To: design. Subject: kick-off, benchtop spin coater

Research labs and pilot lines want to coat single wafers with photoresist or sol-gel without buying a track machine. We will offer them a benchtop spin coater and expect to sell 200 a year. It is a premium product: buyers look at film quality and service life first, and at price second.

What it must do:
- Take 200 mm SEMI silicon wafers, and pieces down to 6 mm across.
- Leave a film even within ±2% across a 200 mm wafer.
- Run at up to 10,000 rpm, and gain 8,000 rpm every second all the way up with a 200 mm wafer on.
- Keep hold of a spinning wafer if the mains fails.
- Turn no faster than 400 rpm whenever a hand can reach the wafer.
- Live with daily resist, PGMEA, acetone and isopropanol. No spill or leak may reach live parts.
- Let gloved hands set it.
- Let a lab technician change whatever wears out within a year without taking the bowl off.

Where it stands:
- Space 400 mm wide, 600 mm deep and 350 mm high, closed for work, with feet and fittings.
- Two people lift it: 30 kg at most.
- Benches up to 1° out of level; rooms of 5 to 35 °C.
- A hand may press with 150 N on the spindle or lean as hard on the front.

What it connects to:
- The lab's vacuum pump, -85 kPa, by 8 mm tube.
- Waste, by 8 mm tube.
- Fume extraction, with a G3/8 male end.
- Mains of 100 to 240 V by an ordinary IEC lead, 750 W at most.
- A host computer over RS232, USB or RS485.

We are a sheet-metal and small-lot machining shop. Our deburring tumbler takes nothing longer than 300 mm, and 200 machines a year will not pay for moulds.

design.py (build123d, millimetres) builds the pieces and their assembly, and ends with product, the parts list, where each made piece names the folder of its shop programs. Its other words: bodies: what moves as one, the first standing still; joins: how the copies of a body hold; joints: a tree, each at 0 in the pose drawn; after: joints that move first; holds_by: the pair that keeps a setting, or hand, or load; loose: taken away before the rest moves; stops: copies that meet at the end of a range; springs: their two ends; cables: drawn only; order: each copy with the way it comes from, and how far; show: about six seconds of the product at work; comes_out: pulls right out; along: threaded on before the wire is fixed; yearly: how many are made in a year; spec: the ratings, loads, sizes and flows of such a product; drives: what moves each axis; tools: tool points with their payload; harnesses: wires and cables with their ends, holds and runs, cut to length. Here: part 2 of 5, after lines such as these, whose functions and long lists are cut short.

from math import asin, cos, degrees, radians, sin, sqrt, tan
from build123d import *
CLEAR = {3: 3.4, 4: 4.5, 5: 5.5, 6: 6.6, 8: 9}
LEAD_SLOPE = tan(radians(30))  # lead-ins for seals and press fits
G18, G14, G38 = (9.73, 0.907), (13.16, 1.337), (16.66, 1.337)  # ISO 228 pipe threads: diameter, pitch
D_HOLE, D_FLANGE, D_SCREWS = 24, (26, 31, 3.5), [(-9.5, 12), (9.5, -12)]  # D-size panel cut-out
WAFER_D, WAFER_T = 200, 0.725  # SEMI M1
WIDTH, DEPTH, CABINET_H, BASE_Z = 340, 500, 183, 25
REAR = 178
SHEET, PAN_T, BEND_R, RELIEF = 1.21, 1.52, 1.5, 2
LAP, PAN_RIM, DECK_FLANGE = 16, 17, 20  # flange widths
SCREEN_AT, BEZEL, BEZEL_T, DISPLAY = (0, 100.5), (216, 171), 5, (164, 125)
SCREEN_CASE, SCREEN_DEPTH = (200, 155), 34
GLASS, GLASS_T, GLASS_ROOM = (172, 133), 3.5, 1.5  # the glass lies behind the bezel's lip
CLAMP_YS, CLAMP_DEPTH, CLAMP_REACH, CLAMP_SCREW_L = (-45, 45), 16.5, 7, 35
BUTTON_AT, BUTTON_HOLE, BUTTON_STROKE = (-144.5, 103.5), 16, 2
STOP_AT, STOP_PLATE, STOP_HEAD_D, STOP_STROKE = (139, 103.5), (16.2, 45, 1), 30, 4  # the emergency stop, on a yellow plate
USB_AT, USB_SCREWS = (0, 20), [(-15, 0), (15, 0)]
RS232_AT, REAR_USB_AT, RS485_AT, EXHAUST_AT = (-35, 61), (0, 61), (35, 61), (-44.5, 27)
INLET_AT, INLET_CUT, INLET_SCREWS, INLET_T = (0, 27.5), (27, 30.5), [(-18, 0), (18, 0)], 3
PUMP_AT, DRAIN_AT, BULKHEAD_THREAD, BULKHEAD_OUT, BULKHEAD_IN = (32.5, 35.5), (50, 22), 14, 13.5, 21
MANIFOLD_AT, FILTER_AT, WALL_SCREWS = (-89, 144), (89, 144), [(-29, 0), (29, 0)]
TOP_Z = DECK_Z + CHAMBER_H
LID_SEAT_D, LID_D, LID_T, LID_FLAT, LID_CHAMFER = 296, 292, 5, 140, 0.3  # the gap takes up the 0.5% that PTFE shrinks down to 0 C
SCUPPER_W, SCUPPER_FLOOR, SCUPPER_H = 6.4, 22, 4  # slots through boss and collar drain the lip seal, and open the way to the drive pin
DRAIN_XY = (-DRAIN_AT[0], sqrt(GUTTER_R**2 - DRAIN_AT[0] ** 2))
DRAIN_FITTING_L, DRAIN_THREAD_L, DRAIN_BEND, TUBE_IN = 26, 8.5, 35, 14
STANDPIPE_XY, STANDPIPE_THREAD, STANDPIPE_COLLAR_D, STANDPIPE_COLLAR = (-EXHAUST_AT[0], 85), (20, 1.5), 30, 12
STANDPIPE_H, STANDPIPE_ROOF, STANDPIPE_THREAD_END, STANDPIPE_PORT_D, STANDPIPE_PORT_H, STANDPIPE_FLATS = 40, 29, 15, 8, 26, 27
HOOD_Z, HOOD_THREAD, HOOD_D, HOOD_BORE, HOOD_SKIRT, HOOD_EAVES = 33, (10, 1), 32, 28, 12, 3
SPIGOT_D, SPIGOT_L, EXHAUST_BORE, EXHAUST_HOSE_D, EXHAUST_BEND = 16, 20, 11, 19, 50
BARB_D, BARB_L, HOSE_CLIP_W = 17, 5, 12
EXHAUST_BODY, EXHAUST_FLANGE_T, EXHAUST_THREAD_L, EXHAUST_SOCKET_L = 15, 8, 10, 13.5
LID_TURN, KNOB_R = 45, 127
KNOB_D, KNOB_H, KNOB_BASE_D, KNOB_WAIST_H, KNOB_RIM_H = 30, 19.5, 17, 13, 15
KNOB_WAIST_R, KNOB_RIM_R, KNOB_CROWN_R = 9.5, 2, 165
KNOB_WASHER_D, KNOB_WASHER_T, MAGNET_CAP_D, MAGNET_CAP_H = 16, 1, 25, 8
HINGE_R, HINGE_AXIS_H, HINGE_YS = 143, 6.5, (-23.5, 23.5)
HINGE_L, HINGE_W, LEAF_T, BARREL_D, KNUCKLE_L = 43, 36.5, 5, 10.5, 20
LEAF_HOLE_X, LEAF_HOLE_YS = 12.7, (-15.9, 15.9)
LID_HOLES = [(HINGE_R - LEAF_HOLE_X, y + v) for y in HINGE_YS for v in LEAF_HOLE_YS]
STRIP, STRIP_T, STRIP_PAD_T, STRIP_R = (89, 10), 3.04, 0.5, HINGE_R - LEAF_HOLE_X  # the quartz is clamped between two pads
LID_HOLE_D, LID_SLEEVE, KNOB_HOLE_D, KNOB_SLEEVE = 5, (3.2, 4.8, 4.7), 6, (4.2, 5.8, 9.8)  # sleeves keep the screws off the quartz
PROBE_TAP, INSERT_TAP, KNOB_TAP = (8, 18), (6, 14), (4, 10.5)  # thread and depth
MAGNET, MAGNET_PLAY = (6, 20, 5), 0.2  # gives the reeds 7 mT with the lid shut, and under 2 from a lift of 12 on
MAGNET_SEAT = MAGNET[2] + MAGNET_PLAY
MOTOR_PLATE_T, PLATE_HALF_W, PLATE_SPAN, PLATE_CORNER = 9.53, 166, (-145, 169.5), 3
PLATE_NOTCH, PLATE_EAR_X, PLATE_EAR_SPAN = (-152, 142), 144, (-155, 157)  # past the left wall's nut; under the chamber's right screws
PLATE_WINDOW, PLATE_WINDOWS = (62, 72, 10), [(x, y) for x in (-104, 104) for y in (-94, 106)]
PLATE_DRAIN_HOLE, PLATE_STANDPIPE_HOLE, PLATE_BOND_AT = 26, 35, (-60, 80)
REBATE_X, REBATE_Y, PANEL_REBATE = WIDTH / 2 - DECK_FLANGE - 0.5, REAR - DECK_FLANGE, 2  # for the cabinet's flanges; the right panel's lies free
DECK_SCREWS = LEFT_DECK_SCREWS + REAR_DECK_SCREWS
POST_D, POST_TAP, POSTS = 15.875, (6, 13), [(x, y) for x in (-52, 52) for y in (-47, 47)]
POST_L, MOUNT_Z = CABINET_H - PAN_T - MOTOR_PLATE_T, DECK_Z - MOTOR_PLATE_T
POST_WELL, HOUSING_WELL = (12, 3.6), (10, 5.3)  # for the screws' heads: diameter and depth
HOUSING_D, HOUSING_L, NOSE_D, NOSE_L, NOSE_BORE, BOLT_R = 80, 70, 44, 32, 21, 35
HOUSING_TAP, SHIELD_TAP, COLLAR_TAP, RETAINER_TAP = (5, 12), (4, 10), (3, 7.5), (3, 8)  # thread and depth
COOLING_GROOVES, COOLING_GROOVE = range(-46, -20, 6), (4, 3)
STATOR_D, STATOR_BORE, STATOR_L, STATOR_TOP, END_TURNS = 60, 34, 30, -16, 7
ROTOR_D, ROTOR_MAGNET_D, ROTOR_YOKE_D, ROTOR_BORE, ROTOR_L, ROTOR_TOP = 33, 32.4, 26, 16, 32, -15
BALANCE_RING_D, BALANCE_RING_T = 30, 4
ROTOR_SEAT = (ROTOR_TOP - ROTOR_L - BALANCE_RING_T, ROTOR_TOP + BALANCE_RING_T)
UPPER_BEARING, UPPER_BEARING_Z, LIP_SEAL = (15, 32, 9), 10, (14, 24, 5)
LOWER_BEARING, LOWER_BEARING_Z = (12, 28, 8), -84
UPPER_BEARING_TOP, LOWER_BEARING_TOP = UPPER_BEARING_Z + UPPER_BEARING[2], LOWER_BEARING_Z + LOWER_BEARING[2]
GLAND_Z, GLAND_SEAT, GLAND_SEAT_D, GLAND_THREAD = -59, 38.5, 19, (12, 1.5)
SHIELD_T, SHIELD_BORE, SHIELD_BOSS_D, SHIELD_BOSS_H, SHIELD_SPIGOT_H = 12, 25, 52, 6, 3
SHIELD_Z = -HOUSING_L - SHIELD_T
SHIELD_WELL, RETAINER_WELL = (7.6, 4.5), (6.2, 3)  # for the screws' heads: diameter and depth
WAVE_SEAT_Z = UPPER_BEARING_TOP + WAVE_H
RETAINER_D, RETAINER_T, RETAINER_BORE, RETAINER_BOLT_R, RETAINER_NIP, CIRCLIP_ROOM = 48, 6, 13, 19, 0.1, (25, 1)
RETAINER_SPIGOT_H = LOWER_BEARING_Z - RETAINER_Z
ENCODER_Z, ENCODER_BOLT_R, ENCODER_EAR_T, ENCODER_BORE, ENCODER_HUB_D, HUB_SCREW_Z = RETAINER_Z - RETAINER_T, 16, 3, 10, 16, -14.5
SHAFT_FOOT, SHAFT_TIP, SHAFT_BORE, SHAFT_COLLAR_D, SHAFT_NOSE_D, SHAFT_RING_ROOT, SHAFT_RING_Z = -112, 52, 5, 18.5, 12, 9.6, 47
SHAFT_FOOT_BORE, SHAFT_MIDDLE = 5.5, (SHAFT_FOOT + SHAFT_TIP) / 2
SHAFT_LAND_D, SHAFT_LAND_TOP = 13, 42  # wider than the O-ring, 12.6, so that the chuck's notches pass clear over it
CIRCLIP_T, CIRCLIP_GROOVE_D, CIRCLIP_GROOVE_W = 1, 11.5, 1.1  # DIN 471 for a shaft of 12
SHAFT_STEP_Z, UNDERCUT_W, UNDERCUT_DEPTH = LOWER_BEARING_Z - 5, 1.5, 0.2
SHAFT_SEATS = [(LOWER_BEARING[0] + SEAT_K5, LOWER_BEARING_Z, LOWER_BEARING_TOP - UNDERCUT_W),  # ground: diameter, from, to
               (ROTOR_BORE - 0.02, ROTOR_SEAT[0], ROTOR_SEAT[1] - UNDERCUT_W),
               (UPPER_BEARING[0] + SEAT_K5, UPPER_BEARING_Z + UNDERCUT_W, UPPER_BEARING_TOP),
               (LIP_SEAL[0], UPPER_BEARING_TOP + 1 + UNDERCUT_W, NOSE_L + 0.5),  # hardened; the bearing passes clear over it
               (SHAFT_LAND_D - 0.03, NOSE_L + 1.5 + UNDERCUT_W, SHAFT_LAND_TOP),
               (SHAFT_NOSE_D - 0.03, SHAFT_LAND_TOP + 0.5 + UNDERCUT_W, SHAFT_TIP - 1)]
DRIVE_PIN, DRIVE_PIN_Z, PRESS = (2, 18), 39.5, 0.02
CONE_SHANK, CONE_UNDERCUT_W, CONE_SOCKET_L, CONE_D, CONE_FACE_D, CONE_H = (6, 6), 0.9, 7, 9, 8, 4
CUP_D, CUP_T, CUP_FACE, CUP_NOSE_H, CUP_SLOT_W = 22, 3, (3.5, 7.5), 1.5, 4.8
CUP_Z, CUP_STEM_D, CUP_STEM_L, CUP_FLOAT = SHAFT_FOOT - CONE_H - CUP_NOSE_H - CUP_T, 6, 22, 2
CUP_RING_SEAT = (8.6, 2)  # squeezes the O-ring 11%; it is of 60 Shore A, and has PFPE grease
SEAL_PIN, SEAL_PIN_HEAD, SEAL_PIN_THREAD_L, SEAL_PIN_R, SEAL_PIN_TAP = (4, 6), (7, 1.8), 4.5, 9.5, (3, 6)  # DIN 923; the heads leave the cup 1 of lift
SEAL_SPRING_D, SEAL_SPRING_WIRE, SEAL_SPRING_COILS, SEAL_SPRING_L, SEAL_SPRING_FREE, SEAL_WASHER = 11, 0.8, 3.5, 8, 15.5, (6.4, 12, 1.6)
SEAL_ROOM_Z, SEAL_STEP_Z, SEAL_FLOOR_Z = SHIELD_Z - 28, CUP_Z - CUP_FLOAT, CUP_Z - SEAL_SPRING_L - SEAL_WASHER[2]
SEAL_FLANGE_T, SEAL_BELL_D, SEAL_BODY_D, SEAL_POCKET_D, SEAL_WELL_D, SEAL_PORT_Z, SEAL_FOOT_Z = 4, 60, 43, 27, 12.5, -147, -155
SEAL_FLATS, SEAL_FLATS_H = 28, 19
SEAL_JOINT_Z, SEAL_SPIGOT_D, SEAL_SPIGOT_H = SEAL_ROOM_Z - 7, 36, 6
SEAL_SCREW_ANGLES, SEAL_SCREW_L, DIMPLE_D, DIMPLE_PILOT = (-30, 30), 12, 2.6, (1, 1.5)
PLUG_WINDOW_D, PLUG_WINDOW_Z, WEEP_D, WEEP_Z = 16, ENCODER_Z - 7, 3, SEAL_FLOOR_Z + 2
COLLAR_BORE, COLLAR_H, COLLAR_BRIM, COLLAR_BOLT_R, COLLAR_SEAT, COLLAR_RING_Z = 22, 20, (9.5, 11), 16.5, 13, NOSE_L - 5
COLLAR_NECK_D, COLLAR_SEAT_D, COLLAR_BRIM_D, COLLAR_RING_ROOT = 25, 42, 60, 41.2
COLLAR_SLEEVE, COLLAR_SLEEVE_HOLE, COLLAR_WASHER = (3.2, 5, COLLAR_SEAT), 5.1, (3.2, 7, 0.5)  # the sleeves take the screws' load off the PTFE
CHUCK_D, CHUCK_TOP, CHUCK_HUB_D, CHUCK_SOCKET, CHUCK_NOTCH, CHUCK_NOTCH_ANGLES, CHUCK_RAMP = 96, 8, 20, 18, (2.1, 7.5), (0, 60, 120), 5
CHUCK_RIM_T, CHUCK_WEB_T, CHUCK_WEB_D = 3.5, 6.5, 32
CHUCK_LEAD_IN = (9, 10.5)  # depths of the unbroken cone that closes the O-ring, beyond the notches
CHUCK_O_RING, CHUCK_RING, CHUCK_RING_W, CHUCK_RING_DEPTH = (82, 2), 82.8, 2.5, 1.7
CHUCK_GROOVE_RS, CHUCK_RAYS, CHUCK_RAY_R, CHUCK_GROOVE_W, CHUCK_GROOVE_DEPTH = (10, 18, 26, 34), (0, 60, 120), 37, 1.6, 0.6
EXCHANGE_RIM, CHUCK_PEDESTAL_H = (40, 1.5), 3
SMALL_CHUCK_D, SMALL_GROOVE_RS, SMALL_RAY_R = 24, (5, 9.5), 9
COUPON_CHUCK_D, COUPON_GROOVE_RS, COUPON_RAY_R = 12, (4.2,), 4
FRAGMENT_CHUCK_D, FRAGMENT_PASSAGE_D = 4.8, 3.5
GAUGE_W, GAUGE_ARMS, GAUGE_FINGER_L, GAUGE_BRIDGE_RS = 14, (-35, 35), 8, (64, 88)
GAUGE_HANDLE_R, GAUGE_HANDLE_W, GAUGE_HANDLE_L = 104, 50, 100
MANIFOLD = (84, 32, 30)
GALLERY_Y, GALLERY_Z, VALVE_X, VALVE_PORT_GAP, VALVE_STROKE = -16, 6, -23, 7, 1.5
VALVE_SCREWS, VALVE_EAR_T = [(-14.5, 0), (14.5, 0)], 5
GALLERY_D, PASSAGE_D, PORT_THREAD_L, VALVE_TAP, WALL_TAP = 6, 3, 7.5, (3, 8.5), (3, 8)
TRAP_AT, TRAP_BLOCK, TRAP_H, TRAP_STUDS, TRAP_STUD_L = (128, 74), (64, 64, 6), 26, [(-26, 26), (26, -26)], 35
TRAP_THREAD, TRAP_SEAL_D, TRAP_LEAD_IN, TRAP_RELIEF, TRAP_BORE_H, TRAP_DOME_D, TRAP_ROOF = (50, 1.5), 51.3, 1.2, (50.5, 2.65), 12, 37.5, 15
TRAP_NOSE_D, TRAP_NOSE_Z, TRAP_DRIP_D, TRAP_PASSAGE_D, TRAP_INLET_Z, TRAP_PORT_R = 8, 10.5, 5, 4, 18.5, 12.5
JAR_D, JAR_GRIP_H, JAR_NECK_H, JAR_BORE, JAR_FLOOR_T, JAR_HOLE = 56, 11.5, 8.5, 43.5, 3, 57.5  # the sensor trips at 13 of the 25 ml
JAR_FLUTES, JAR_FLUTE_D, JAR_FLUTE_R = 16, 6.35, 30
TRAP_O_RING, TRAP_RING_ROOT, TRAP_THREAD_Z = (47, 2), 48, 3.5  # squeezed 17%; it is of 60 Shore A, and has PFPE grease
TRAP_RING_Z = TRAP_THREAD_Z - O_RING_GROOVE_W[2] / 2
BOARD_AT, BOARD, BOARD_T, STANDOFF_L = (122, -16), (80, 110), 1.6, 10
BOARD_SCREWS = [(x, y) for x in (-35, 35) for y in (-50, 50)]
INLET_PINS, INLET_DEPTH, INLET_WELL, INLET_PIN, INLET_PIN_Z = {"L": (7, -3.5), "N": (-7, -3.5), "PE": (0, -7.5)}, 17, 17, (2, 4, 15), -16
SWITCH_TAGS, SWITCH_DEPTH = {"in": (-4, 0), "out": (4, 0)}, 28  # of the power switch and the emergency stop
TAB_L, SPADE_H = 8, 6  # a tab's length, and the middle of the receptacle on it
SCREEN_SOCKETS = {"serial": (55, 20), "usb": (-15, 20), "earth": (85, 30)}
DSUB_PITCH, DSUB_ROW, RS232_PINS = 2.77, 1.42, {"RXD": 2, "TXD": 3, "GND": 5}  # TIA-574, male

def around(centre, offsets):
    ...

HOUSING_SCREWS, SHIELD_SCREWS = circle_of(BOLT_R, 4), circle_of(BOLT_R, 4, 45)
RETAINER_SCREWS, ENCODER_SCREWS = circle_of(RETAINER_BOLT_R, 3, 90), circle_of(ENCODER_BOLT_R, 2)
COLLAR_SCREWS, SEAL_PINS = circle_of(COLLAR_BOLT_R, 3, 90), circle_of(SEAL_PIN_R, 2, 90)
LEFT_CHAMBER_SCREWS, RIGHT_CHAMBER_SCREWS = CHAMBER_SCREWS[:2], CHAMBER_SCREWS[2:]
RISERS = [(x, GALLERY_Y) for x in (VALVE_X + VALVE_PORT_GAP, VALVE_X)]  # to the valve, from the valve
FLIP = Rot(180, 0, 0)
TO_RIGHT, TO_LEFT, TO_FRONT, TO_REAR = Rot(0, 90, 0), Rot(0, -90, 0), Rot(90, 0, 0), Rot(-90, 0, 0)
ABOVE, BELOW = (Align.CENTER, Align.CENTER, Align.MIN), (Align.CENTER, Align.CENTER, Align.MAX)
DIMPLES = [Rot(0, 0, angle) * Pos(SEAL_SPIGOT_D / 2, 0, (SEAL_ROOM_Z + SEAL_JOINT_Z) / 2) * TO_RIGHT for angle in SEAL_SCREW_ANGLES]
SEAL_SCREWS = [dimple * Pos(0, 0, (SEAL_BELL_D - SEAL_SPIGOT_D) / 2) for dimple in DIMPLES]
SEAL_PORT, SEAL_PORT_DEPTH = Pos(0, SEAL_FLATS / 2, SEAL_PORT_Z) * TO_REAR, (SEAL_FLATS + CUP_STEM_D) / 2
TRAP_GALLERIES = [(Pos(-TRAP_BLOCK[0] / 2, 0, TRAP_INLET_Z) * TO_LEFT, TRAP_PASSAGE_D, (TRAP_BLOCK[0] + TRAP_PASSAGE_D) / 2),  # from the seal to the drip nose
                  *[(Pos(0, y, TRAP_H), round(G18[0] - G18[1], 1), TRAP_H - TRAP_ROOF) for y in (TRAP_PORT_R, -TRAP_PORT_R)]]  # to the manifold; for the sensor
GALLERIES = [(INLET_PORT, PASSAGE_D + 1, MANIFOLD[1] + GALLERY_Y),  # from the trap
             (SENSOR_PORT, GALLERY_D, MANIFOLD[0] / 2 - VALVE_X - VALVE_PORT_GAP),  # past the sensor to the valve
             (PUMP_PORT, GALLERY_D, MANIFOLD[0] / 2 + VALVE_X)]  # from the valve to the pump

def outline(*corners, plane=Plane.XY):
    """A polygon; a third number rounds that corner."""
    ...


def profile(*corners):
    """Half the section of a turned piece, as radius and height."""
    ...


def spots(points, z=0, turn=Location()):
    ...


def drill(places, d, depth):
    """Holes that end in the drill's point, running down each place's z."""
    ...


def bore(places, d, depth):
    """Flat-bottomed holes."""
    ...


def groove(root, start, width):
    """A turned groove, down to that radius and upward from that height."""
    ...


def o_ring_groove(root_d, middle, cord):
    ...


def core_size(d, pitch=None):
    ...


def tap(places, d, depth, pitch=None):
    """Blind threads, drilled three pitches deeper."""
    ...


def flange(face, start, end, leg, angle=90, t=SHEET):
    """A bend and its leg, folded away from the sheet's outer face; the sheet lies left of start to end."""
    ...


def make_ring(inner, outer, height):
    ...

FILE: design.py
def make_lid():
    with BuildPart() as lid:
        with BuildSketch():
            Circle(LID_D / 2)
            with Locations((LID_FLAT, 0)):  # the flat swings clear of the seat and lets air in under the hinges
                Rectangle(LID_D, LID_D, align=(Align.MIN, Align.CENTER), mode=Mode.SUBTRACT)
        extrude(amount=-LID_T)
        chamfer(lid.edges().filter_by(Axis.Z, reverse=True), LID_CHAMFER)
        bore(spots(LID_HOLES), LID_HOLE_D, LID_T)
        bore([Pos(-KNOB_R, 0)], KNOB_HOLE_D, LID_T)
    return lid.part


def make_lid_sleeve():
    return make_ring(*LID_SLEEVE)


def make_knob_sleeve():  # also centres the magnet
    return make_ring(*KNOB_SLEEVE)


def hinge_strip(thickness, hole):
    with BuildPart() as strip:
        with BuildSketch():
            SlotOverall(*STRIP, rotation=90)
        extrude(amount=thickness)
        bore([Pos(0, y, thickness) for _, y in LID_HOLES], hole, thickness)
    return strip.part


def make_backing_strip():  # tapped M3
    return hinge_strip(STRIP_T, 3)


def make_backing_pad():
    return hinge_strip(STRIP_PAD_T, CLEAR[3])


def make_knob():
    rim, base = KNOB_D / 2, KNOB_BASE_D / 2
    with BuildPart() as knob:
        with BuildSketch(Plane.XZ) as section:
            with BuildLine():
                Polyline((0, KNOB_H), (0, 0), (base, 0), (base, 1))
                waist = RadiusArc((base, 1), (base + 0.5, KNOB_WAIST_H), KNOB_WAIST_R)
                head = Polyline(waist @ 1, (rim, KNOB_RIM_H), (rim, KNOB_H - 0.7))
                RadiusArc(head @ 1, (0, KNOB_H), -KNOB_CROWN_R)
            make_face()
            fillet(section.vertices().group_by(Axis.X)[-1], KNOB_RIM_R)
        revolve(axis=Axis.Z)
        tap([FLIP], *KNOB_TAP)
    return knob.part


def make_knob_washer():
    return make_ring(CLEAR[4], KNOB_WASHER_D, KNOB_WASHER_T)


def make_magnet_cap():  # pads the quartz and shuts the magnet in
    hole, seat, rim, floor = CLEAR[4] / 2, MAGNET[1] / 2 + MAGNET_PLAY, MAGNET_CAP_D / 2, -MAGNET_SEAT
    with BuildPart() as cap:
        revolve(profile((hole, floor), (seat, floor), (seat, 0), (rim, 0), (rim, -MAGNET_CAP_H, 2), (hole, -MAGNET_CAP_H)), Axis.Z)
    return cap.part


def make_splash_collar():
    inner, neck, seat, brim = [d / 2 for d in (COLLAR_BORE, COLLAR_NECK_D, COLLAR_SEAT_D, COLLAR_BRIM_D)]
    spigot, (under, over) = NOSE_D / 2, COLLAR_BRIM
    with BuildPart() as collar:
        revolve(profile((inner, 0), (spigot - 0.5, 0), (spigot, 1), (spigot, under), (brim, under), (brim, over), (seat, COLLAR_SEAT), (neck, COLLAR_SEAT),
                        (neck, COLLAR_H), (inner, COLLAR_H)), Axis.Z)
        Box(COLLAR_BRIM_D, SCUPPER_W, SCUPPER_H, align=ABOVE, mode=Mode.SUBTRACT)
        bore(spots(COLLAR_SCREWS, COLLAR_SEAT), COLLAR_SLEEVE_HOLE, COLLAR_SEAT)
    return collar.part


def barbed_spigot(root):
    """The corners of a hose spigot that hangs from that height, from its tip on."""
    spigot, barb, tip = SPIGOT_D / 2, BARB_D / 2, root - SPIGOT_L
    return [(0, tip), (spigot - 0.5, tip), (barb, tip + BARB_L - 1), (barb, tip + BARB_L), (spigot, tip + BARB_L), (spigot, root)]


def make_exhaust_standpipe():
    thread, relief, end = STANDPIPE_THREAD[0] / 2, 2 * STANDPIPE_THREAD[1], -STANDPIPE_COLLAR - SPIGOT_L
    neck, collar, stub = thread - 1, STANDPIPE_COLLAR_D / 2, HOOD_THREAD[0] / 2
    with BuildPart() as pipe:
        revolve(profile(*barbed_spigot(-STANDPIPE_COLLAR), (collar, -STANDPIPE_COLLAR), (collar, 0), (neck, 0), (neck, relief), (thread, relief),
                        (thread, STANDPIPE_THREAD_END - 1), (neck, STANDPIPE_THREAD_END), (neck, HOOD_Z), (stub, HOOD_Z), (stub, STANDPIPE_H - 0.7),
                        (stub - 0.7, STANDPIPE_H), (0, STANDPIPE_H)), Axis.Z)
        groove(stub - 0.7, HOOD_Z, 2 * HOOD_THREAD[1])
        drill([Pos(0, 0, end) * FLIP], EXHAUST_BORE, STANDPIPE_ROOF - end)
        bore([Pos(thread, 0, STANDPIPE_PORT_H) * TO_RIGHT], STANDPIPE_PORT_D, 2 * thread)
        with GridLocations(0, STANDPIPE_FLATS + 10, 1, 2):
            Box(30, 10, STANDPIPE_COLLAR, align=BELOW, mode=Mode.SUBTRACT)
    return pipe.part


def make_standpipe_hood():  # its skirt ends below the ports, so that what falls from the wafer drips past them
    hole, inner, rim, top = HOOD_THREAD[0] / 2, HOOD_BORE / 2, HOOD_D / 2, STANDPIPE_H - HOOD_Z
    with BuildPart() as hood:
        revolve(profile((hole, 0), (inner, 0), (inner, -HOOD_SKIRT), (rim, -HOOD_SKIRT), (rim, HOOD_EAVES), (hole + 2, top), (hole, top)), Axis.Z)
    return hood.part


def make_exhaust_port():
    body, neck = D_HOLE / 2 - 0.2, -SHEET - EXHAUST_BODY
    end = neck - SPIGOT_L
    with BuildPart() as port:
        revolve(profile(*barbed_spigot(neck), (body, neck), (body, 0), (0, 0)), Axis.Z)
        with BuildSketch(Plane.XY.offset(-SHEET)):
            RectangleRounded(*D_FLANGE)
        extrude(amount=-EXHAUST_FLANGE_T)
        bore(spots(D_SCREWS, -SHEET), 3, EXHAUST_FLANGE_T)  # M3 through
        bore([Pos()], G38[0], EXHAUST_THREAD_L)  # G3/8 for the lab's extraction line
        bore([Pos()], core_size(*G38), EXHAUST_SOCKET_L)
        bore([Pos()], EXHAUST_BORE, -end)
    return port.part


def make_elbow_hose(outer, inner, drop, reach, bend):
    """Runs down from its origin, then rearward."""
    with BuildPart() as hose:
        with BuildLine(Plane.YZ):
            FilletPolyline((0, 0), (0, -drop), (reach, -drop), radius=bend)
        with BuildSketch():
            Circle(outer / 2)
            Circle(inner / 2, mode=Mode.SUBTRACT)
        sweep()
    return hose.part


def make_drain_tube():
    drop = CABINET_H - DRAIN_FITTING_L + TUBE_IN - DRAIN_AT[1]
    return make_elbow_hose(8, 6, drop, REAR - SHEET - BULKHEAD_IN + TUBE_IN - DRAIN_XY[1], DRAIN_BEND)


def make_exhaust_hose():
    # Drawn without its convolutions
    drop = CABINET_H - STANDPIPE_COLLAR - EXHAUST_AT[1]
    return make_elbow_hose(EXHAUST_HOSE_D, SPIGOT_D, drop, REAR - 2 * SHEET - EXHAUST_BODY - STANDPIPE_XY[1], EXHAUST_BEND)


# ---- Spindle
def chuck_blank(rim_d, rim_t, face_d, passage_d):
    """Every chuck has the same hub, and a rim that roofs the splash collar; z = 0 is the floor of its socket, which sits on the shaft's tip."""
    rim, face, hub, mouth, socket, passage = [d / 2 for d in (rim_d, face_d, CHUCK_HUB_D, SHAFT_LAND_D, SHAFT_NOSE_D, passage_d)]
    web, (wide, narrow) = CHUCK_TOP - CHUCK_WEB_T, [depth - CHUCK_SOCKET for depth in CHUCK_LEAD_IN]
    if face == rim:
        head = [(CHUCK_WEB_D / 2, web), (rim, CHUCK_TOP - rim_t)]
    else:
        head = [(rim, web), (rim, web + rim_t), (face, CHUCK_TOP - CHUCK_PEDESTAL_H, 0.8)]
    with BuildPart() as body:
        revolve(profile((passage, 0), (socket, 0), (socket, narrow), (mouth, wide), (mouth, 3 - CHUCK_SOCKET), (mouth + 3 * LEAD_SLOPE, -CHUCK_SOCKET),
                        (hub - 0.5, -CHUCK_SOCKET), (hub, 0.5 - CHUCK_SOCKET), (hub, web, 0.8), *head, (face, CHUCK_TOP), (passage, CHUCK_TOP)), Axis.Z)
    return body.part


def drive_notches():
    """Six notches for the drive pin; their ramps meet in ridges, so that the pin turns the spindle into one as the chuck is pushed on."""
    flank, depth = CHUCK_NOTCH[0] / 2, CHUCK_NOTCH[1]
    half = [(CHUCK_RAMP, 0), (flank, CHUCK_RAMP - flank), (flank, depth)]
    for angle in CHUCK_NOTCH_ANGLES:
        across = Plane(Pos(0, 0, -CHUCK_SOCKET) * Rot(0, 0, angle) * Plane.YZ.location)
        extrude(outline(*half, *[(-u, v) for u, v in reversed(half)], plane=across), CHUCK_HUB_D, both=True, mode=Mode.SUBTRACT)


def vacuum_grooves(ring_radii, ray_radius, rays=CHUCK_RAYS):
    with BuildSketch(Plane.XY.offset(CHUCK_TOP)) as grooves:
        for r in reversed(ring_radii):
            Circle(r + CHUCK_GROOVE_W / 2)
            Circle(r - CHUCK_GROOVE_W / 2, mode=Mode.SUBTRACT)
        for angle in rays:
            SlotCenterToCenter(2 * ray_radius, CHUCK_GROOVE_W, rotation=angle)
    return grooves.sketch


def make_chuck():
    """For substrates of 100 to 200."""
    with BuildPart() as chuck:
        add(chuck_blank(CHUCK_D, CHUCK_RIM_T, CHUCK_D, PASSAGE_D))
        drive_notches()
        extrude(vacuum_grooves(CHUCK_GROOVE_RS, CHUCK_RAY_R), -CHUCK_GROOVE_DEPTH, mode=Mode.SUBTRACT)
        with Locations((0, 0, CHUCK_TOP - CHUCK_RING_DEPTH)):  # the O-ring is stretched 1% into its groove, so that it stays when the wafer is lifted
            add(make_ring(CHUCK_RING, CHUCK_RING + 2 * CHUCK_RING_W, CHUCK_RING_DEPTH), mode=Mode.SUBTRACT)
    return chuck.part


def make_small_chuck():
    """Takes the chuck's place for substrates of 25 to 100."""
    with BuildPart() as chuck:
        add(chuck_blank(*EXCHANGE_RIM, SMALL_CHUCK_D, PASSAGE_D))
        drive_notches()
        extrude(vacuum_grooves(SMALL_GROOVE_RS, SMALL_RAY_R), -CHUCK_GROOVE_DEPTH, mode=Mode.SUBTRACT)
    return chuck.part


def make_coupon_chuck():
    """Takes the chuck's place for pieces of 13 to 25."""
    with BuildPart() as chuck:
        add(chuck_blank(*EXCHANGE_RIM, COUPON_CHUCK_D, PASSAGE_D))
        drive_notches()
        extrude(vacuum_grooves(COUPON_GROOVE_RS, COUPON_RAY_R, CHUCK_RAYS[:1]), -CHUCK_GROOVE_DEPTH, mode=Mode.SUBTRACT)
    return chuck.part


def make_fragment_chuck():
    """Takes the chuck's place for fragments of 5 to 13."""
    with BuildPart() as chuck:
        add(chuck_blank(*EXCHANGE_RIM, FRAGMENT_CHUCK_D, FRAGMENT_PASSAGE_D))
        drive_notches()
    return chuck.part


def gauge_blank(toe_r):
    """x runs outward from the spindle; the arms' underside is z = 0, and their bends end level with the chuck's top."""
    half, grip, finger, heel = GAUGE_W / 2, GAUGE_HANDLE_W / 2, WAFER_D / 2 - BEND_R, GAUGE_HANDLE_R - BEND_R
    riser = TOP_Z - (MOUNT_Z + SHAFT_TIP + CHUCK_TOP) + SHEET
    near, far = [(r * cos(radians(GAUGE_ARMS[1])), r * sin(radians(GAUGE_ARMS[1]))) for r in GAUGE_BRIDGE_RS]
    with BuildPart() as gauge:
        with BuildSketch():
            add(outline(near, far, (far[0], -far[1]), (near[0], -near[1])))
            with Locations((far[0], 0)):
                Rectangle(heel - far[0], GAUGE_HANDLE_W, align=(Align.MIN, Align.CENTER))
            with Locations(*[Rot(0, 0, angle) * Pos(toe_r, 0) for angle in GAUGE_ARMS]):
                Rectangle(finger - toe_r, GAUGE_W, align=(Align.MIN, Align.CENTER))
        extrude(amount=SHEET)
        for angle in GAUGE_ARMS:
            add(flange(Plane(Rot(0, 0, angle) * FLIP), (finger, -half), (finger, half), GAUGE_FINGER_L))
        add(flange(Plane(FLIP), (heel, -grip), (heel, grip), riser))
        add(flange(Plane((GAUGE_HANDLE_R, 0, 0), (0, -1, 0), (-1, 0, 0)), (grip, riser), (-grip, riser), GAUGE_HANDLE_L))
    return gauge.part


def make_centring_gauge():
    """Its handle slides on a front corner of the chamber, and its fingers push the wafer on until the toes meet the chuck's rim.
    No PTFE lies in that chain, so 0 to 40 C moves the wafer by 0.05 at most. Once the vacuum holds, it is drawn back and tipped out."""
    return gauge_blank(CHUCK_D / 2)


def make_spindle_shaft():
    """The bore is drilled from both ends, and steps where the halves meet."""
    radii, starts, ends = zip(*[(d / 2, *span) for d, *span in SHAFT_SEATS])
    lower, rotor, upper, track, land, nose = radii
    lower_from, rotor_from, upper_from, track_from, land_from, nose_from = starts
    lower_to, rotor_to, upper_to, track_to, land_to, nose_to = ends
    inner, wider, socket, collar = SHAFT_BORE / 2, SHAFT_FOOT_BORE / 2, CONE_SHANK[0] / 2, SHAFT_COLLAR_D / 2
    encoder, pilot, waist = ENCODER_BORE / 2 - 0.015, LOWER_BEARING[0] / 2 - 0.02, ROTOR_BORE / 2 - 0.5
    with BuildPart() as shaft:
        revolve(profile((inner + LEAD_SLOPE, SHAFT_TIP), (inner, SHAFT_TIP - 1), (inner, SHAFT_MIDDLE), (wider, SHAFT_MIDDLE),
                        (wider, SHAFT_FOOT + CONE_SOCKET_L), (socket, SHAFT_FOOT + CONE_SOCKET_L),
                        (socket, SHAFT_FOOT + 1), (socket + LEAD_SLOPE, SHAFT_FOOT),  # the bore ends in centres of 60 degrees
                        (encoder - 0.3, SHAFT_FOOT), (encoder, SHAFT_FOOT + 0.5), (encoder, SHAFT_STEP_Z),
                        (pilot - LEAD_SLOPE, SHAFT_STEP_Z), (pilot, SHAFT_STEP_Z + 1), (pilot, lower_from), (lower, lower_from), (lower, LOWER_BEARING_TOP),
                        (waist, LOWER_BEARING_TOP), (waist, rotor_from - 1), (rotor, rotor_from), (rotor, ROTOR_SEAT[1]), (collar, ROTOR_SEAT[1]),
                        (collar, UPPER_BEARING_Z), (upper, UPPER_BEARING_Z), (upper, upper_to), (track, upper_to + 1), (track, track_to),
                        (land, track_to + 1), (land, land_to), (land - LEAD_SLOPE / 2, land_to + 0.5), (nose, land_to + 0.5), (nose, nose_to),
                        (nose - LEAD_SLOPE, SHAFT_TIP)), Axis.Z)
        for d, start in ((LOWER_BEARING[0], lower_to), (ROTOR_BORE, rotor_to), (UPPER_BEARING[0], upper_from - UNDERCUT_W),
                         (LIP_SEAL[0], track_from - UNDERCUT_W), (SHAFT_LAND_D, land_from - UNDERCUT_W), (SHAFT_NOSE_D, nose_from - UNDERCUT_W)):
            groove(d / 2 - UNDERCUT_DEPTH, start, UNDERCUT_W)  # run-outs for the grinding wheel
        groove(CIRCLIP_GROOVE_D / 2, lower_from - CIRCLIP_GROOVE_W, CIRCLIP_GROOVE_W)
        o_ring_groove(SHAFT_RING_ROOT, SHAFT_RING_Z, cord=1.5)
        bore([Pos(SHAFT_NOSE_D, 0, DRIVE_PIN_Z) * TO_RIGHT], DRIVE_PIN[0] - PRESS, 2 * SHAFT_NOSE_D)
    return shaft.part


def make_balance_ring():
    """One at each end of the rotor; they are drilled to bring the bonded shaft to ISO 21940 G2.5."""
    return make_ring(ROTOR_BORE, BALANCE_RING_D, BALANCE_RING_T)


def make_spindle_housing():
    """The upper bearing floats in its H6 seat, under the wave spring that preloads both bearings."""
    outer, nose, stator, seal, bearing = HOUSING_D / 2, NOSE_D / 2 - 0.02, STATOR_D / 2, LIP_SEAL[1] / 2, UPPER_BEARING[1] / 2
    seal_seat, roof = NOSE_L - LIP_SEAL[2], STATOR_TOP + END_TURNS + 3
    with BuildPart() as housing:
        revolve(profile((stator + 0.5, -HOUSING_L), (outer, -HOUSING_L), (outer, 0), (nose, 0), (nose, NOSE_L - 1), (nose - 1, NOSE_L), (seal + 0.3, NOSE_L),
                        (seal, NOSE_L - 0.8), (seal, seal_seat), (NOSE_BORE / 2, seal_seat), (NOSE_BORE / 2, WAVE_SEAT_Z), (bearing, WAVE_SEAT_Z),
                        (bearing, UPPER_BEARING_Z - 2), (bearing + 0.5, UPPER_BEARING_Z - 3), (bearing + 0.5, roof), (stator - 2, roof),
                        (stator - 2, STATOR_TOP), (stator, STATOR_TOP), (stator, 1 - HOUSING_L)), Axis.Z)
        for z in COOLING_GROOVES:
            groove(outer - COOLING_GROOVE[0], z, COOLING_GROOVE[1])
        o_ring_groove(COLLAR_RING_ROOT, COLLAR_RING_Z, cord=2)
        tap(spots(HOUSING_SCREWS), *HOUSING_TAP)
        tap(spots(SHIELD_SCREWS, -HOUSING_L, FLIP), *SHIELD_TAP)
        tap(spots(COLLAR_SCREWS, NOSE_L), *COLLAR_TAP)
        gland = [Pos(0, -outer, GLAND_Z) * TO_FRONT]
        bore(gland, GLAND_SEAT_D, outer - GLAND_SEAT)
        bore(gland, GLAND_THREAD[0], outer / 2)
    return housing.part


def make_end_shield():
    """Holds the lower bearing, which locates the shaft both ways, close to the encoder and the vacuum seal."""
    outer, bearing, spigot, boss = HOUSING_D / 2, LOWER_BEARING[1] / 2, STATOR_D / 2 - 0.015, SHIELD_BOSS_D / 2 - 0.015
    foot, top, shoulder = -SHIELD_BOSS_H, SHIELD_T + SHIELD_SPIGOT_H, LOWER_BEARING_TOP - SHIELD_Z
    with BuildPart() as shield:
        revolve(profile((bearing, foot + 0.5), (bearing + 0.3, foot), (boss - 0.5, foot), (boss, foot + 1), (boss, 0), (outer, 0), (outer, SHIELD_T), (spigot, SHIELD_T),
                        (spigot, top - 0.5), (spigot - 0.5, top), (SHIELD_BORE / 2, top), (SHIELD_BORE / 2, shoulder), (bearing, shoulder)), Axis.Z)
        with Locations(*spots(SHIELD_SCREWS, 0, FLIP)):
            CounterBoreHole(CLEAR[4] / 2, SHIELD_WELL[0] / 2, SHIELD_WELL[1])
        bore(spots(HOUSING_SCREWS, 0, FLIP), 4, SHIELD_T)  # M4 through
        tap(spots(RETAINER_SCREWS, foot, FLIP), *RETAINER_TAP)
    return shield.part


def make_bearing_retainer():
    """Its spigot nips the lower bearing's outer ring against the end shield's shoulder; it carries the encoder."""
    inner, room, spigot, rim = RETAINER_BORE / 2, CIRCLIP_ROOM[0] / 2, LOWER_BEARING[1] / 2 - 0.025, RETAINER_D / 2
    top, floor = RETAINER_SPIGOT_H, -CIRCLIP_ROOM[1]
    with BuildPart() as retainer:
        revolve(profile((room, top), (spigot, top), (spigot, 0), (rim, 0), (rim, -RETAINER_T), (inner, -RETAINER_T), (inner, floor), (room, floor)), Axis.Z)
        with Locations(*spots(RETAINER_SCREWS, -RETAINER_T, FLIP)):
            CounterBoreHole(CLEAR[3] / 2, RETAINER_WELL[0] / 2, RETAINER_WELL[1])
        bore(spots(ENCODER_SCREWS), 3, RETAINER_T)  # M3 through
    return retainer.part


def make_seal_carrier():
    """Covers the encoder, and centres the seal housing under the shaft."""
    flange, bell, room, register = [d / 2 for d in (HOUSING_D, SEAL_BELL_D, SHIELD_BOSS_D, SEAL_SPIGOT_D)]
    flange_z = SHIELD_Z - SEAL_FLANGE_T
    with BuildPart() as carrier:
        revolve(profile((room, SHIELD_Z), (flange, SHIELD_Z), (flange, flange_z), (bell, flange_z), (bell, SEAL_JOINT_Z), (register, SEAL_JOINT_Z),
                        (register, SEAL_ROOM_Z), (room, SEAL_ROOM_Z)), Axis.Z)
        bore([Pos(0, -bell, PLUG_WINDOW_Z) * TO_FRONT], PLUG_WINDOW_D, bell - register)
        bore(spots(HOUSING_SCREWS, SHIELD_Z), CLEAR[4], SEAL_FLANGE_T)
        bore(SEAL_SCREWS, 3, bell - register + 1)  # M3 through
    return carrier.part

def make_seal_housing():
    """It drops out of the carrier and leaves by the service side, so that the cup is changed with the spindle in place."""
    body, pocket, well, seat, guide = [d / 2 for d in (SEAL_BODY_D, SEAL_POCKET_D, SEAL_WELL_D, CUP_RING_SEAT[0], CUP_STEM_D)]
    spigot, top, seat_z = SEAL_SPIGOT_D / 2 - 0.015, SEAL_JOINT_Z + SEAL_SPIGOT_H, SEAL_FLOOR_Z - CUP_RING_SEAT[1]
    with BuildPart() as housing:
        revolve(profile((pocket, top), (spigot - 0.5, top), (spigot, top - 0.5), (spigot, SEAL_JOINT_Z), (body, SEAL_JOINT_Z), (body, SEAL_FOOT_Z),
                        (0, SEAL_FOOT_Z), (0, SEAL_PORT_Z), (guide, SEAL_PORT_Z), (guide, seat_z), (seat, seat_z), (seat, SEAL_FLOOR_Z),
                        (well, SEAL_FLOOR_Z), (well, SEAL_STEP_Z), (pocket, SEAL_STEP_Z)), Axis.Z)
        with Locations((0, 0, SEAL_FOOT_Z)):
            with GridLocations(0, SEAL_FLATS + 10, 1, 2):
                Box(SEAL_BODY_D, 10, SEAL_FLATS_H, align=ABOVE, mode=Mode.SUBTRACT)
        bore([SEAL_PORT], G18[0], PORT_THREAD_L)
        drill([SEAL_PORT], core_size(*G18), SEAL_PORT_DEPTH)
        tap(spots(SEAL_PINS, SEAL_STEP_Z), *SEAL_PIN_TAP)
        bore([Pos(-body, 0, WEEP_Z) * TO_LEFT], WEEP_D, body)
        with Locations(*DIMPLES):
            Cone(0, DIMPLE_D / 2, DIMPLE_D / 2, align=BELOW, mode=Mode.SUBTRACT)
        drill(DIMPLES, *DIMPLE_PILOT)
    return housing.part


def make_seal_cone():
    """The turning member of the vacuum seal, pressed into the shaft's foot; its end is lapped flat."""
    inner, shank, length = PASSAGE_D / 2, (CONE_SHANK[0] + PRESS) / 2, CONE_SHANK[1]
    with BuildPart() as cone:
        revolve(profile((inner, length), (shank - 0.3, length), (shank, length - 0.8), (shank, 0), (CONE_D / 2, 0), (CONE_D / 2, -CONE_H / 2),
                        (CONE_FACE_D / 2, -CONE_H), (inner, -CONE_H)), Axis.Z)
        groove(CONE_SHANK[0] / 2 - UNDERCUT_DEPTH, 0, CONE_UNDERCUT_W)
    return cone.part


def make_seal_cup():
    """The floating member, of seal carbon, with a flat lapped face. Its stem leads the face's heat (5 W at most) and the chuck's static charge
    into the housing, and ends in the port to the trap."""
    inner, stem, top = PASSAGE_D / 2, CUP_STEM_D / 2 - 0.03, CUP_T + CUP_NOSE_H
    mouth, nose = [d / 2 for d in CUP_FACE]
    with BuildPart() as cup:
        revolve(profile((inner, -CUP_STEM_L), (stem - LEAD_SLOPE, -CUP_STEM_L), (stem, 1 - CUP_STEM_L), (stem, 0), (CUP_D / 2, 0), (CUP_D / 2, CUP_T),
                        (nose, CUP_T), (nose, top), (mouth, top), (inner, top - mouth + inner)), Axis.Z)
        with BuildSketch():
            with PolarLocations(SEAL_PIN_R + 2, len(SEAL_PINS), 90):
                SlotCenterToCenter(4, CUP_SLOT_W)
        extrude(amount=CUP_T, mode=Mode.SUBTRACT)
    return cup.part


def make_seal_spring():  # a coil, drawn as the tube that it fills
    """Presses with 7.2 N as fitted, against 0.3 N of suction and the O-ring's drag: 1 N greased, 4 N dry."""
    return make_ring(SEAL_SPRING_D - 2 * SEAL_SPRING_WIRE, SEAL_SPRING_D, SEAL_SPRING_L)


def motor_plate_blank():
    (front, rear), (notch_x, notch_y), (ear_front, ear_rear) = PLATE_SPAN, PLATE_NOTCH, PLATE_EAR_SPAN
    corners = [(-PLATE_HALF_W, front), (PLATE_EAR_X, front), (PLATE_EAR_X, ear_front), (PLATE_HALF_W, ear_front), (PLATE_HALF_W, ear_rear),
               (PLATE_EAR_X, ear_rear), (PLATE_EAR_X, rear), (notch_x, rear), (notch_x, notch_y), (-PLATE_HALF_W, notch_y)]
    with BuildPart() as blank:
        with BuildSketch():
            add(outline(*[(x, y, PLATE_CORNER) for x, y in corners]))
            with Locations(*PLATE_WINDOWS):
                RectangleRounded(*PLATE_WINDOW, mode=Mode.SUBTRACT)
        extrude(amount=MOTOR_PLATE_T)
        for middle, d in ((DRAIN_XY, PLATE_DRAIN_HOLE), (STANDPIPE_XY, PLATE_STANDPIPE_HOLE)):
            bore(spots([middle], MOTOR_PLATE_T), d, MOTOR_PLATE_T)
    return blank.part


def make_motor_plate():
    """The cabinet's deck: it ties the spindle to the left and rear walls, which puts its sway above top speed, and it carries the chamber."""
    with BuildPart() as plate:
        add(motor_plate_blank())
        for turn, edge, depth in ((0, REBATE_X, PANEL_REBATE), (90, REBATE_Y, SHEET), (180, REBATE_X, SHEET)):
            with Locations(Rot(0, 0, turn) * Pos(edge, 0, MOTOR_PLATE_T)):
                Box(DECK_FLANGE, DEPTH, depth, align=(Align.MIN, Align.CENTER, Align.MAX), mode=Mode.SUBTRACT)
        bore([Pos(0, 0, MOTOR_PLATE_T)], NOSE_D, MOTOR_PLATE_T)
        for points, d, (well, depth) in ((POSTS, CLEAR[6], POST_WELL), (HOUSING_SCREWS, CLEAR[5], HOUSING_WELL)):
            with Locations(*spots(points, MOTOR_PLATE_T)):
                CounterBoreHole(d / 2, well / 2, depth)
        bore(spots([*DECK_SCREWS, *RIGHT_CHAMBER_SCREWS, PLATE_BOND_AT], MOTOR_PLATE_T), 4, MOTOR_PLATE_T)  # M4 through
    return plate.part


def make_post():
    with BuildPart() as post:
        Cylinder(POST_D / 2, POST_L, align=ABOVE)
        chamfer(post.edges().filter_by(GeomType.CIRCLE), 0.5)
        tap([FLIP, Pos(0, 0, POST_L)], *POST_TAP)
    return post.part


# ---- Vacuum manifold and trap
def make_manifold():
    under = -MANIFOLD[2] / 2
    with BuildPart() as manifold:
        Box(*MANIFOLD, align=(Align.CENTER, Align.MAX, Align.CENTER))
        for port, d, depth in GALLERIES:
            tap([port], G18[0], PORT_THREAD_L, G18[1])
            drill([port], d, depth)
        drill(spots(RISERS, under, FLIP), PASSAGE_D, GALLERY_Z - under)
        tap(spots(around((VALVE_X, GALLERY_Y), VALVE_SCREWS), under, FLIP), *VALVE_TAP)
        tap([Pos(x, 0, 0) * TO_REAR for x, _ in WALL_SCREWS], *WALL_TAP)
    return manifold.part


def make_trap_head():
    """Stays on the pan with both hoses and the sensor. Its nose lets the liquid fall into the jar, clear of the outlet."""
    seal, thread, relief, core, dome, nose = [d / 2 for d in (TRAP_SEAL_D, TRAP_THREAD[0], TRAP_RELIEF[0], core_size(*TRAP_THREAD), TRAP_DOME_D, TRAP_NOSE_D)]
    relief_top = JAR_NECK_H + TRAP_RELIEF[1]
    with BuildPart() as head:
        with BuildSketch():
            RectangleRounded(*TRAP_BLOCK)
        extrude(amount=TRAP_H)
        revolve(profile((0, 0), (seal + TRAP_LEAD_IN * LEAD_SLOPE, 0), (seal, TRAP_LEAD_IN), (seal, TRAP_THREAD_Z), (thread, TRAP_THREAD_Z), (thread, JAR_NECK_H),
                        (relief, JAR_NECK_H), (relief, relief_top), (core, relief_top), (core, TRAP_BORE_H), (dome, TRAP_BORE_H), (dome, TRAP_ROOF),
                        (nose, TRAP_ROOF), (nose, TRAP_NOSE_Z), (0, TRAP_NOSE_Z)), Axis.Z, mode=Mode.SUBTRACT)
        for port, d, depth in TRAP_GALLERIES:
            tap([port], G18[0], PORT_THREAD_L, G18[1])
            drill([port], d, depth)
        drill([Pos(0, 0, TRAP_NOSE_Z) * FLIP], TRAP_DRIP_D, TRAP_INLET_Z - TRAP_NOSE_Z)
        bore(spots(TRAP_STUDS, TRAP_H), CLEAR[4], TRAP_H)
    return head.part


def make_trap_jar():
    """Has no ports: it is carried away to be emptied and washed. Its shoulder stops on the head."""
    inner, neck, rim, floor = JAR_BORE / 2, TRAP_THREAD[0] / 2, JAR_D / 2, JAR_FLOOR_T - JAR_GRIP_H
    with BuildPart() as jar:
        revolve(profile((0, -JAR_GRIP_H), (rim - 0.5, -JAR_GRIP_H), (rim, 0.5 - JAR_GRIP_H), (rim, 0), (neck, 0), (neck, JAR_NECK_H - 1), (neck - 1, JAR_NECK_H),
                        (inner, JAR_NECK_H), (inner, floor, 2), (0, floor)), Axis.Z)
        o_ring_groove(TRAP_RING_ROOT, TRAP_RING_Z, cord=2)
        with PolarLocations(JAR_FLUTE_R, JAR_FLUTES):
            Cylinder(JAR_FLUTE_D / 2, JAR_GRIP_H, align=BELOW, mode=Mode.SUBTRACT)
    return jar.part


def make_controller_board():
    with BuildPart() as board:
        with BuildSketch():
            RectangleRounded(*BOARD, 3)
        extrude(amount=BOARD_T)
        bore(spots(BOARD_SCREWS, BOARD_T), 3.2, BOARD_T)
    return board.part


# ---- Bought units that show
def hinge_leaf(way):
    with BuildPart() as leaf:
        with BuildSketch():
            with Locations((way * (HINGE_W + BARREL_D + 1) / 4, 0)):
                RectangleRounded((HINGE_W - BARREL_D - 1) / 2, HINGE_L, 0.8)
        extrude(amount=LEAF_T)
        with Locations(*[(way * LEAF_HOLE_X, y, LEAF_T) for y in LEAF_HOLE_YS]):
            CounterSinkHole(CLEAR[3] / 2, 3.36, counter_sink_angle=90)
    return leaf.part


def knuckle(way):
    with BuildSketch(Plane.XZ) as sketch:
        with Locations((0, HINGE_AXIS_H)):
            Circle(BARREL_D / 2)
        add(outline((way * 3.5, 0), (way * 7, 0), (way * 7, LEAF_T), (way * 3.5, HINGE_AXIS_H + 2)))
    return sketch.sketch


def make_hinge_fixed_leaf():
    with BuildPart() as leaf:
        extrude(knuckle(1), HINGE_L / 2, both=True)
        Box(HINGE_W, KNUCKLE_L + 0.1, HINGE_W, mode=Mode.SUBTRACT)
        add(hinge_leaf(1))
        with Locations((0, 0, HINGE_AXIS_H)):
            Cylinder(2, HINGE_L, rotation=(90, 0, 0))
        bore([Pos(0, -HINGE_L / 2, HINGE_AXIS_H) * TO_FRONT, Pos(0, HINGE_L / 2, HINGE_AXIS_H) * TO_REAR], 5, 4)  # wells of the friction screw and its nut
    return leaf.part


def make_hinge_moving_leaf():
    with BuildPart() as leaf:
        extrude(knuckle(-1), KNUCKLE_L / 2, both=True)
        add(hinge_leaf(-1))
        bore([Pos(0, -HINGE_L / 2, HINGE_AXIS_H) * TO_FRONT], 4.06, HINGE_L)
    return leaf.part


def clamp_places():
    return [Pos(0, y) * Rot(0, 0, turn) * Pos(SCREEN_CASE[0] / 2, 0) for turn in (0, 180) for y in CLAMP_YS]


def make_screen_case():
    with BuildPart() as case:
        with BuildSketch():
            RectangleRounded(*BEZEL, 2)
        extrude(amount=BEZEL_T)
        chamfer(case.edges().group_by(Axis.Z)[-1], 0.8)
        with Locations((0, 0, BEZEL_T)):
            Box(*DISPLAY, BEZEL_T, align=BELOW, mode=Mode.SUBTRACT)
        Box(*[side + 2 * GLASS_ROOM for side in GLASS], GLASS_T, align=ABOVE, mode=Mode.SUBTRACT)
        with BuildSketch():
            RectangleRounded(*SCREEN_CASE, 3)
        extrude(amount=-SCREEN_DEPTH)
        with Locations(*[p * Pos(0, 0, -CLAMP_DEPTH) for p in clamp_places()]):
            Box(8, 10, 5, mode=Mode.SUBTRACT)
        for name, mouth in (("serial", (15, 6, 5)), ("usb", (12.5, 5.1, 12))):
            with Locations((*SCREEN_SOCKETS[name], -SCREEN_DEPTH)):
                Box(*mouth, align=ABOVE, mode=Mode.SUBTRACT)
        with Locations((*SCREEN_SOCKETS["earth"], -SCREEN_DEPTH)):
            Box(6.3, 0.8, TAB_L, align=BELOW)
    return case.part


def make_screen_glass():
    with BuildPart() as glass:
        Box(*GLASS, GLASS_T, align=ABOVE)
    return glass.part


def make_screen_clamp():
    with BuildPart() as clamp:
        Box(CLAMP_REACH + 5, 14, 8, align=(Align.MIN, Align.CENTER, Align.CENTER))
        Box(3.8, 9.8, 5, align=(Align.MAX, Align.CENTER, Align.CENTER))
        bore([Pos(CLAMP_REACH, 0, 4)], 4, 8)
    return clamp.part


def make_button_body():
    with BuildPart() as body:
        revolve(profile((0, -4), (6.1, -4), (6.1, 0.2), (7.6, 0.2), (7.6, 2.5), (8.5, 2.5), (9.5, 1.2), (9.5, 0), (BUTTON_HOLE / 2, 0), (BUTTON_HOLE / 2, -14),
                        (7, -14), (7, -SWITCH_DEPTH), (0, -SWITCH_DEPTH)), Axis.Z)
        with Locations(*spots(SWITCH_TAGS.values(), -SWITCH_DEPTH)):
            Box(2.8, 0.5, TAB_L, align=BELOW)
    return body.part


def make_button_cap():
    with BuildPart() as cap:
        revolve(profile((0, BUTTON_STROKE - 4), (6.05, BUTTON_STROKE - 4), (6.05, 2.3), (7.5, 2.3), (7.5, 3.2, 0.5), (4, 3.2), (3.5, 2.8), (0, 2.8)), Axis.Z)
    return cap.part


def make_emergency_stop():
    with BuildPart() as body:
        revolve(profile((0, -8), (4.05, -8), (4.05, 6), (11, 6), (11, STOP_PLATE[2]), (BUTTON_HOLE / 2, STOP_PLATE[2]), (BUTTON_HOLE / 2, -14),
                        (7, -14), (7, -SWITCH_DEPTH), (0, -SWITCH_DEPTH)), Axis.Z)
        with Locations(*spots(SWITCH_TAGS.values(), -SWITCH_DEPTH)):
            Box(2.8, 0.5, TAB_L, align=BELOW)
    return body.part


def make_emergency_stop_head():
    rim, foot, under = STOP_HEAD_D / 2, STOP_STROKE - 8, STOP_STROKE + 6.2
    with BuildPart() as head:
        revolve(profile((0, foot), (4, foot), (4, under), (rim, under), (rim, under + 10, 4), (0, under + 10)), Axis.Z)
    return head.part


def make_front_usb_socket():
    with BuildPart() as socket:
        with BuildSketch(Plane.XY.offset(-SHEET)):
            SlotOverall(39, 11)
        extrude(amount=-7)
        with Locations((0, 0, -SHEET)):
            Box(20, 11, 26, align=BELOW)
        Box(14.4, 7.2, SHEET, align=BELOW)
        Box(12.5, 5.1, 9, align=BELOW, mode=Mode.SUBTRACT)  # USB type A
        with Locations((0, 1.1, -0.5)):
            Box(11.1, 1.8, 8.5, align=BELOW)
        bore(spots(USB_SCREWS, -SHEET), 3, 7)
    return socket.part


def d_socket_body():
    with BuildPart() as body:
        Cylinder(D_HOLE / 2 - 0.2, 18, align=BELOW)
        with BuildSketch(Plane.XY.offset(-SHEET)):
            RectangleRounded(*D_FLANGE)
        extrude(amount=-4)
        bore(spots(D_SCREWS, -SHEET), 3, 4)
    return body.part


def d_sub_outline(wall):
    """D-sub 9: 16.9 x 8.4 inside the shell, ends at 10 degrees."""
    x, y, r = 4.2 + wall, 8.2 + wall, 2.6 + wall
    lean = x * tan(radians(10))
    return outline((-x, -y - lean, r), (x, lean - y, r), (x, y - lean, r), (-x, y + lean, r))


def make_rs232_shell():
    with BuildPart() as shell:
        extrude(d_sub_outline(0.5), -6)
        extrude(d_sub_outline(0), -6, mode=Mode.SUBTRACT)
    return shell.part


def make_rs232_socket():
    with BuildPart() as socket:
        add(d_socket_body())
        with BuildSketch():  # D-sub 9, upright
            add(d_sub_outline(0.5))
            for x, count in ((-DSUB_ROW, 5), (DSUB_ROW, 4)):
                with Locations((x, 0)):
                    with GridLocations(0, DSUB_PITCH, 1, count):
                        Circle(0.5, mode=Mode.SUBTRACT)
        extrude(amount=-6, mode=Mode.SUBTRACT)
    return socket.part


def make_rear_usb_socket():
    with BuildPart() as socket:
        add(d_socket_body())
        with BuildSketch():  # USB type B
            add(outline((-4.2, -3.9), (4.2, -3.9), (4.2, 2.4), (2.7, 3.9), (-2.7, 3.9), (-4.2, 2.4)))
            Rectangle(5.6, 3.2, mode=Mode.SUBTRACT)
        extrude(amount=-9, mode=Mode.SUBTRACT)
    return socket.part


def make_rs485_socket():
    with BuildPart() as socket:
        add(d_socket_body())
        Box(12.5, 6, 7, align=BELOW, mode=Mode.SUBTRACT)
        with Locations((0, 0, -7)):
            with GridLocations(3.81, 0, 3, 1):
                Box(0.8, 0.8, 5, align=ABOVE)
    return socket.part


def make_mains_inlet():
    with BuildPart() as inlet:
        extrude(outline((-22.7, 0, 5), (-14.5, -17, 3), (14.5, -17, 3), (22.7, 0, 5), (14.5, 17, 3), (-14.5, 17, 3)), INLET_T)
        with BuildSketch():
            RectangleRounded(INLET_CUT[0] - 0.4, INLET_CUT[1] - 0.4, 2)
        extrude(amount=-INLET_DEPTH)
        with BuildSketch(Plane.XY.offset(INLET_T)):  # IEC 60320 C14, earth pin lowest
            add(outline((-12.2, 2.7, 2), (-12.2, -8.7), (-7.2, -13.7), (7.2, -13.7), (12.2, -8.7), (12.2, 2.7, 2)))
        extrude(amount=-INLET_WELL, mode=Mode.SUBTRACT)
        with BuildSketch(Plane.XY.offset(INLET_T)):  # seam of the fuse drawer
            with Locations((0, 9.3)):
                Rectangle(24, 9.6)
                Rectangle(23.2, 8.8, mode=Mode.SUBTRACT)
        extrude(amount=-1.5, mode=Mode.SUBTRACT)
        with Locations(*spots(INLET_PINS.values(), INLET_PIN_Z)):
            Box(*INLET_PIN, align=ABOVE, mode=Mode.SUBTRACT)
        with Locations(*spots(INLET_PINS.values(), -INLET_DEPTH)):
            Box(0.8, 4.8, TAB_L, align=BELOW)
        with Locations(*spots(INLET_SCREWS, INLET_T)):
            CounterSinkHole(CLEAR[3] / 2, 3.36, counter_sink_angle=90)
    return inlet.part


def make_inlet_pin():
    with BuildPart() as pin:
        Box(*INLET_PIN, align=ABOVE)
        chamfer(pin.edges().group_by(Axis.Z)[-1], 0.6)
    return pin.part
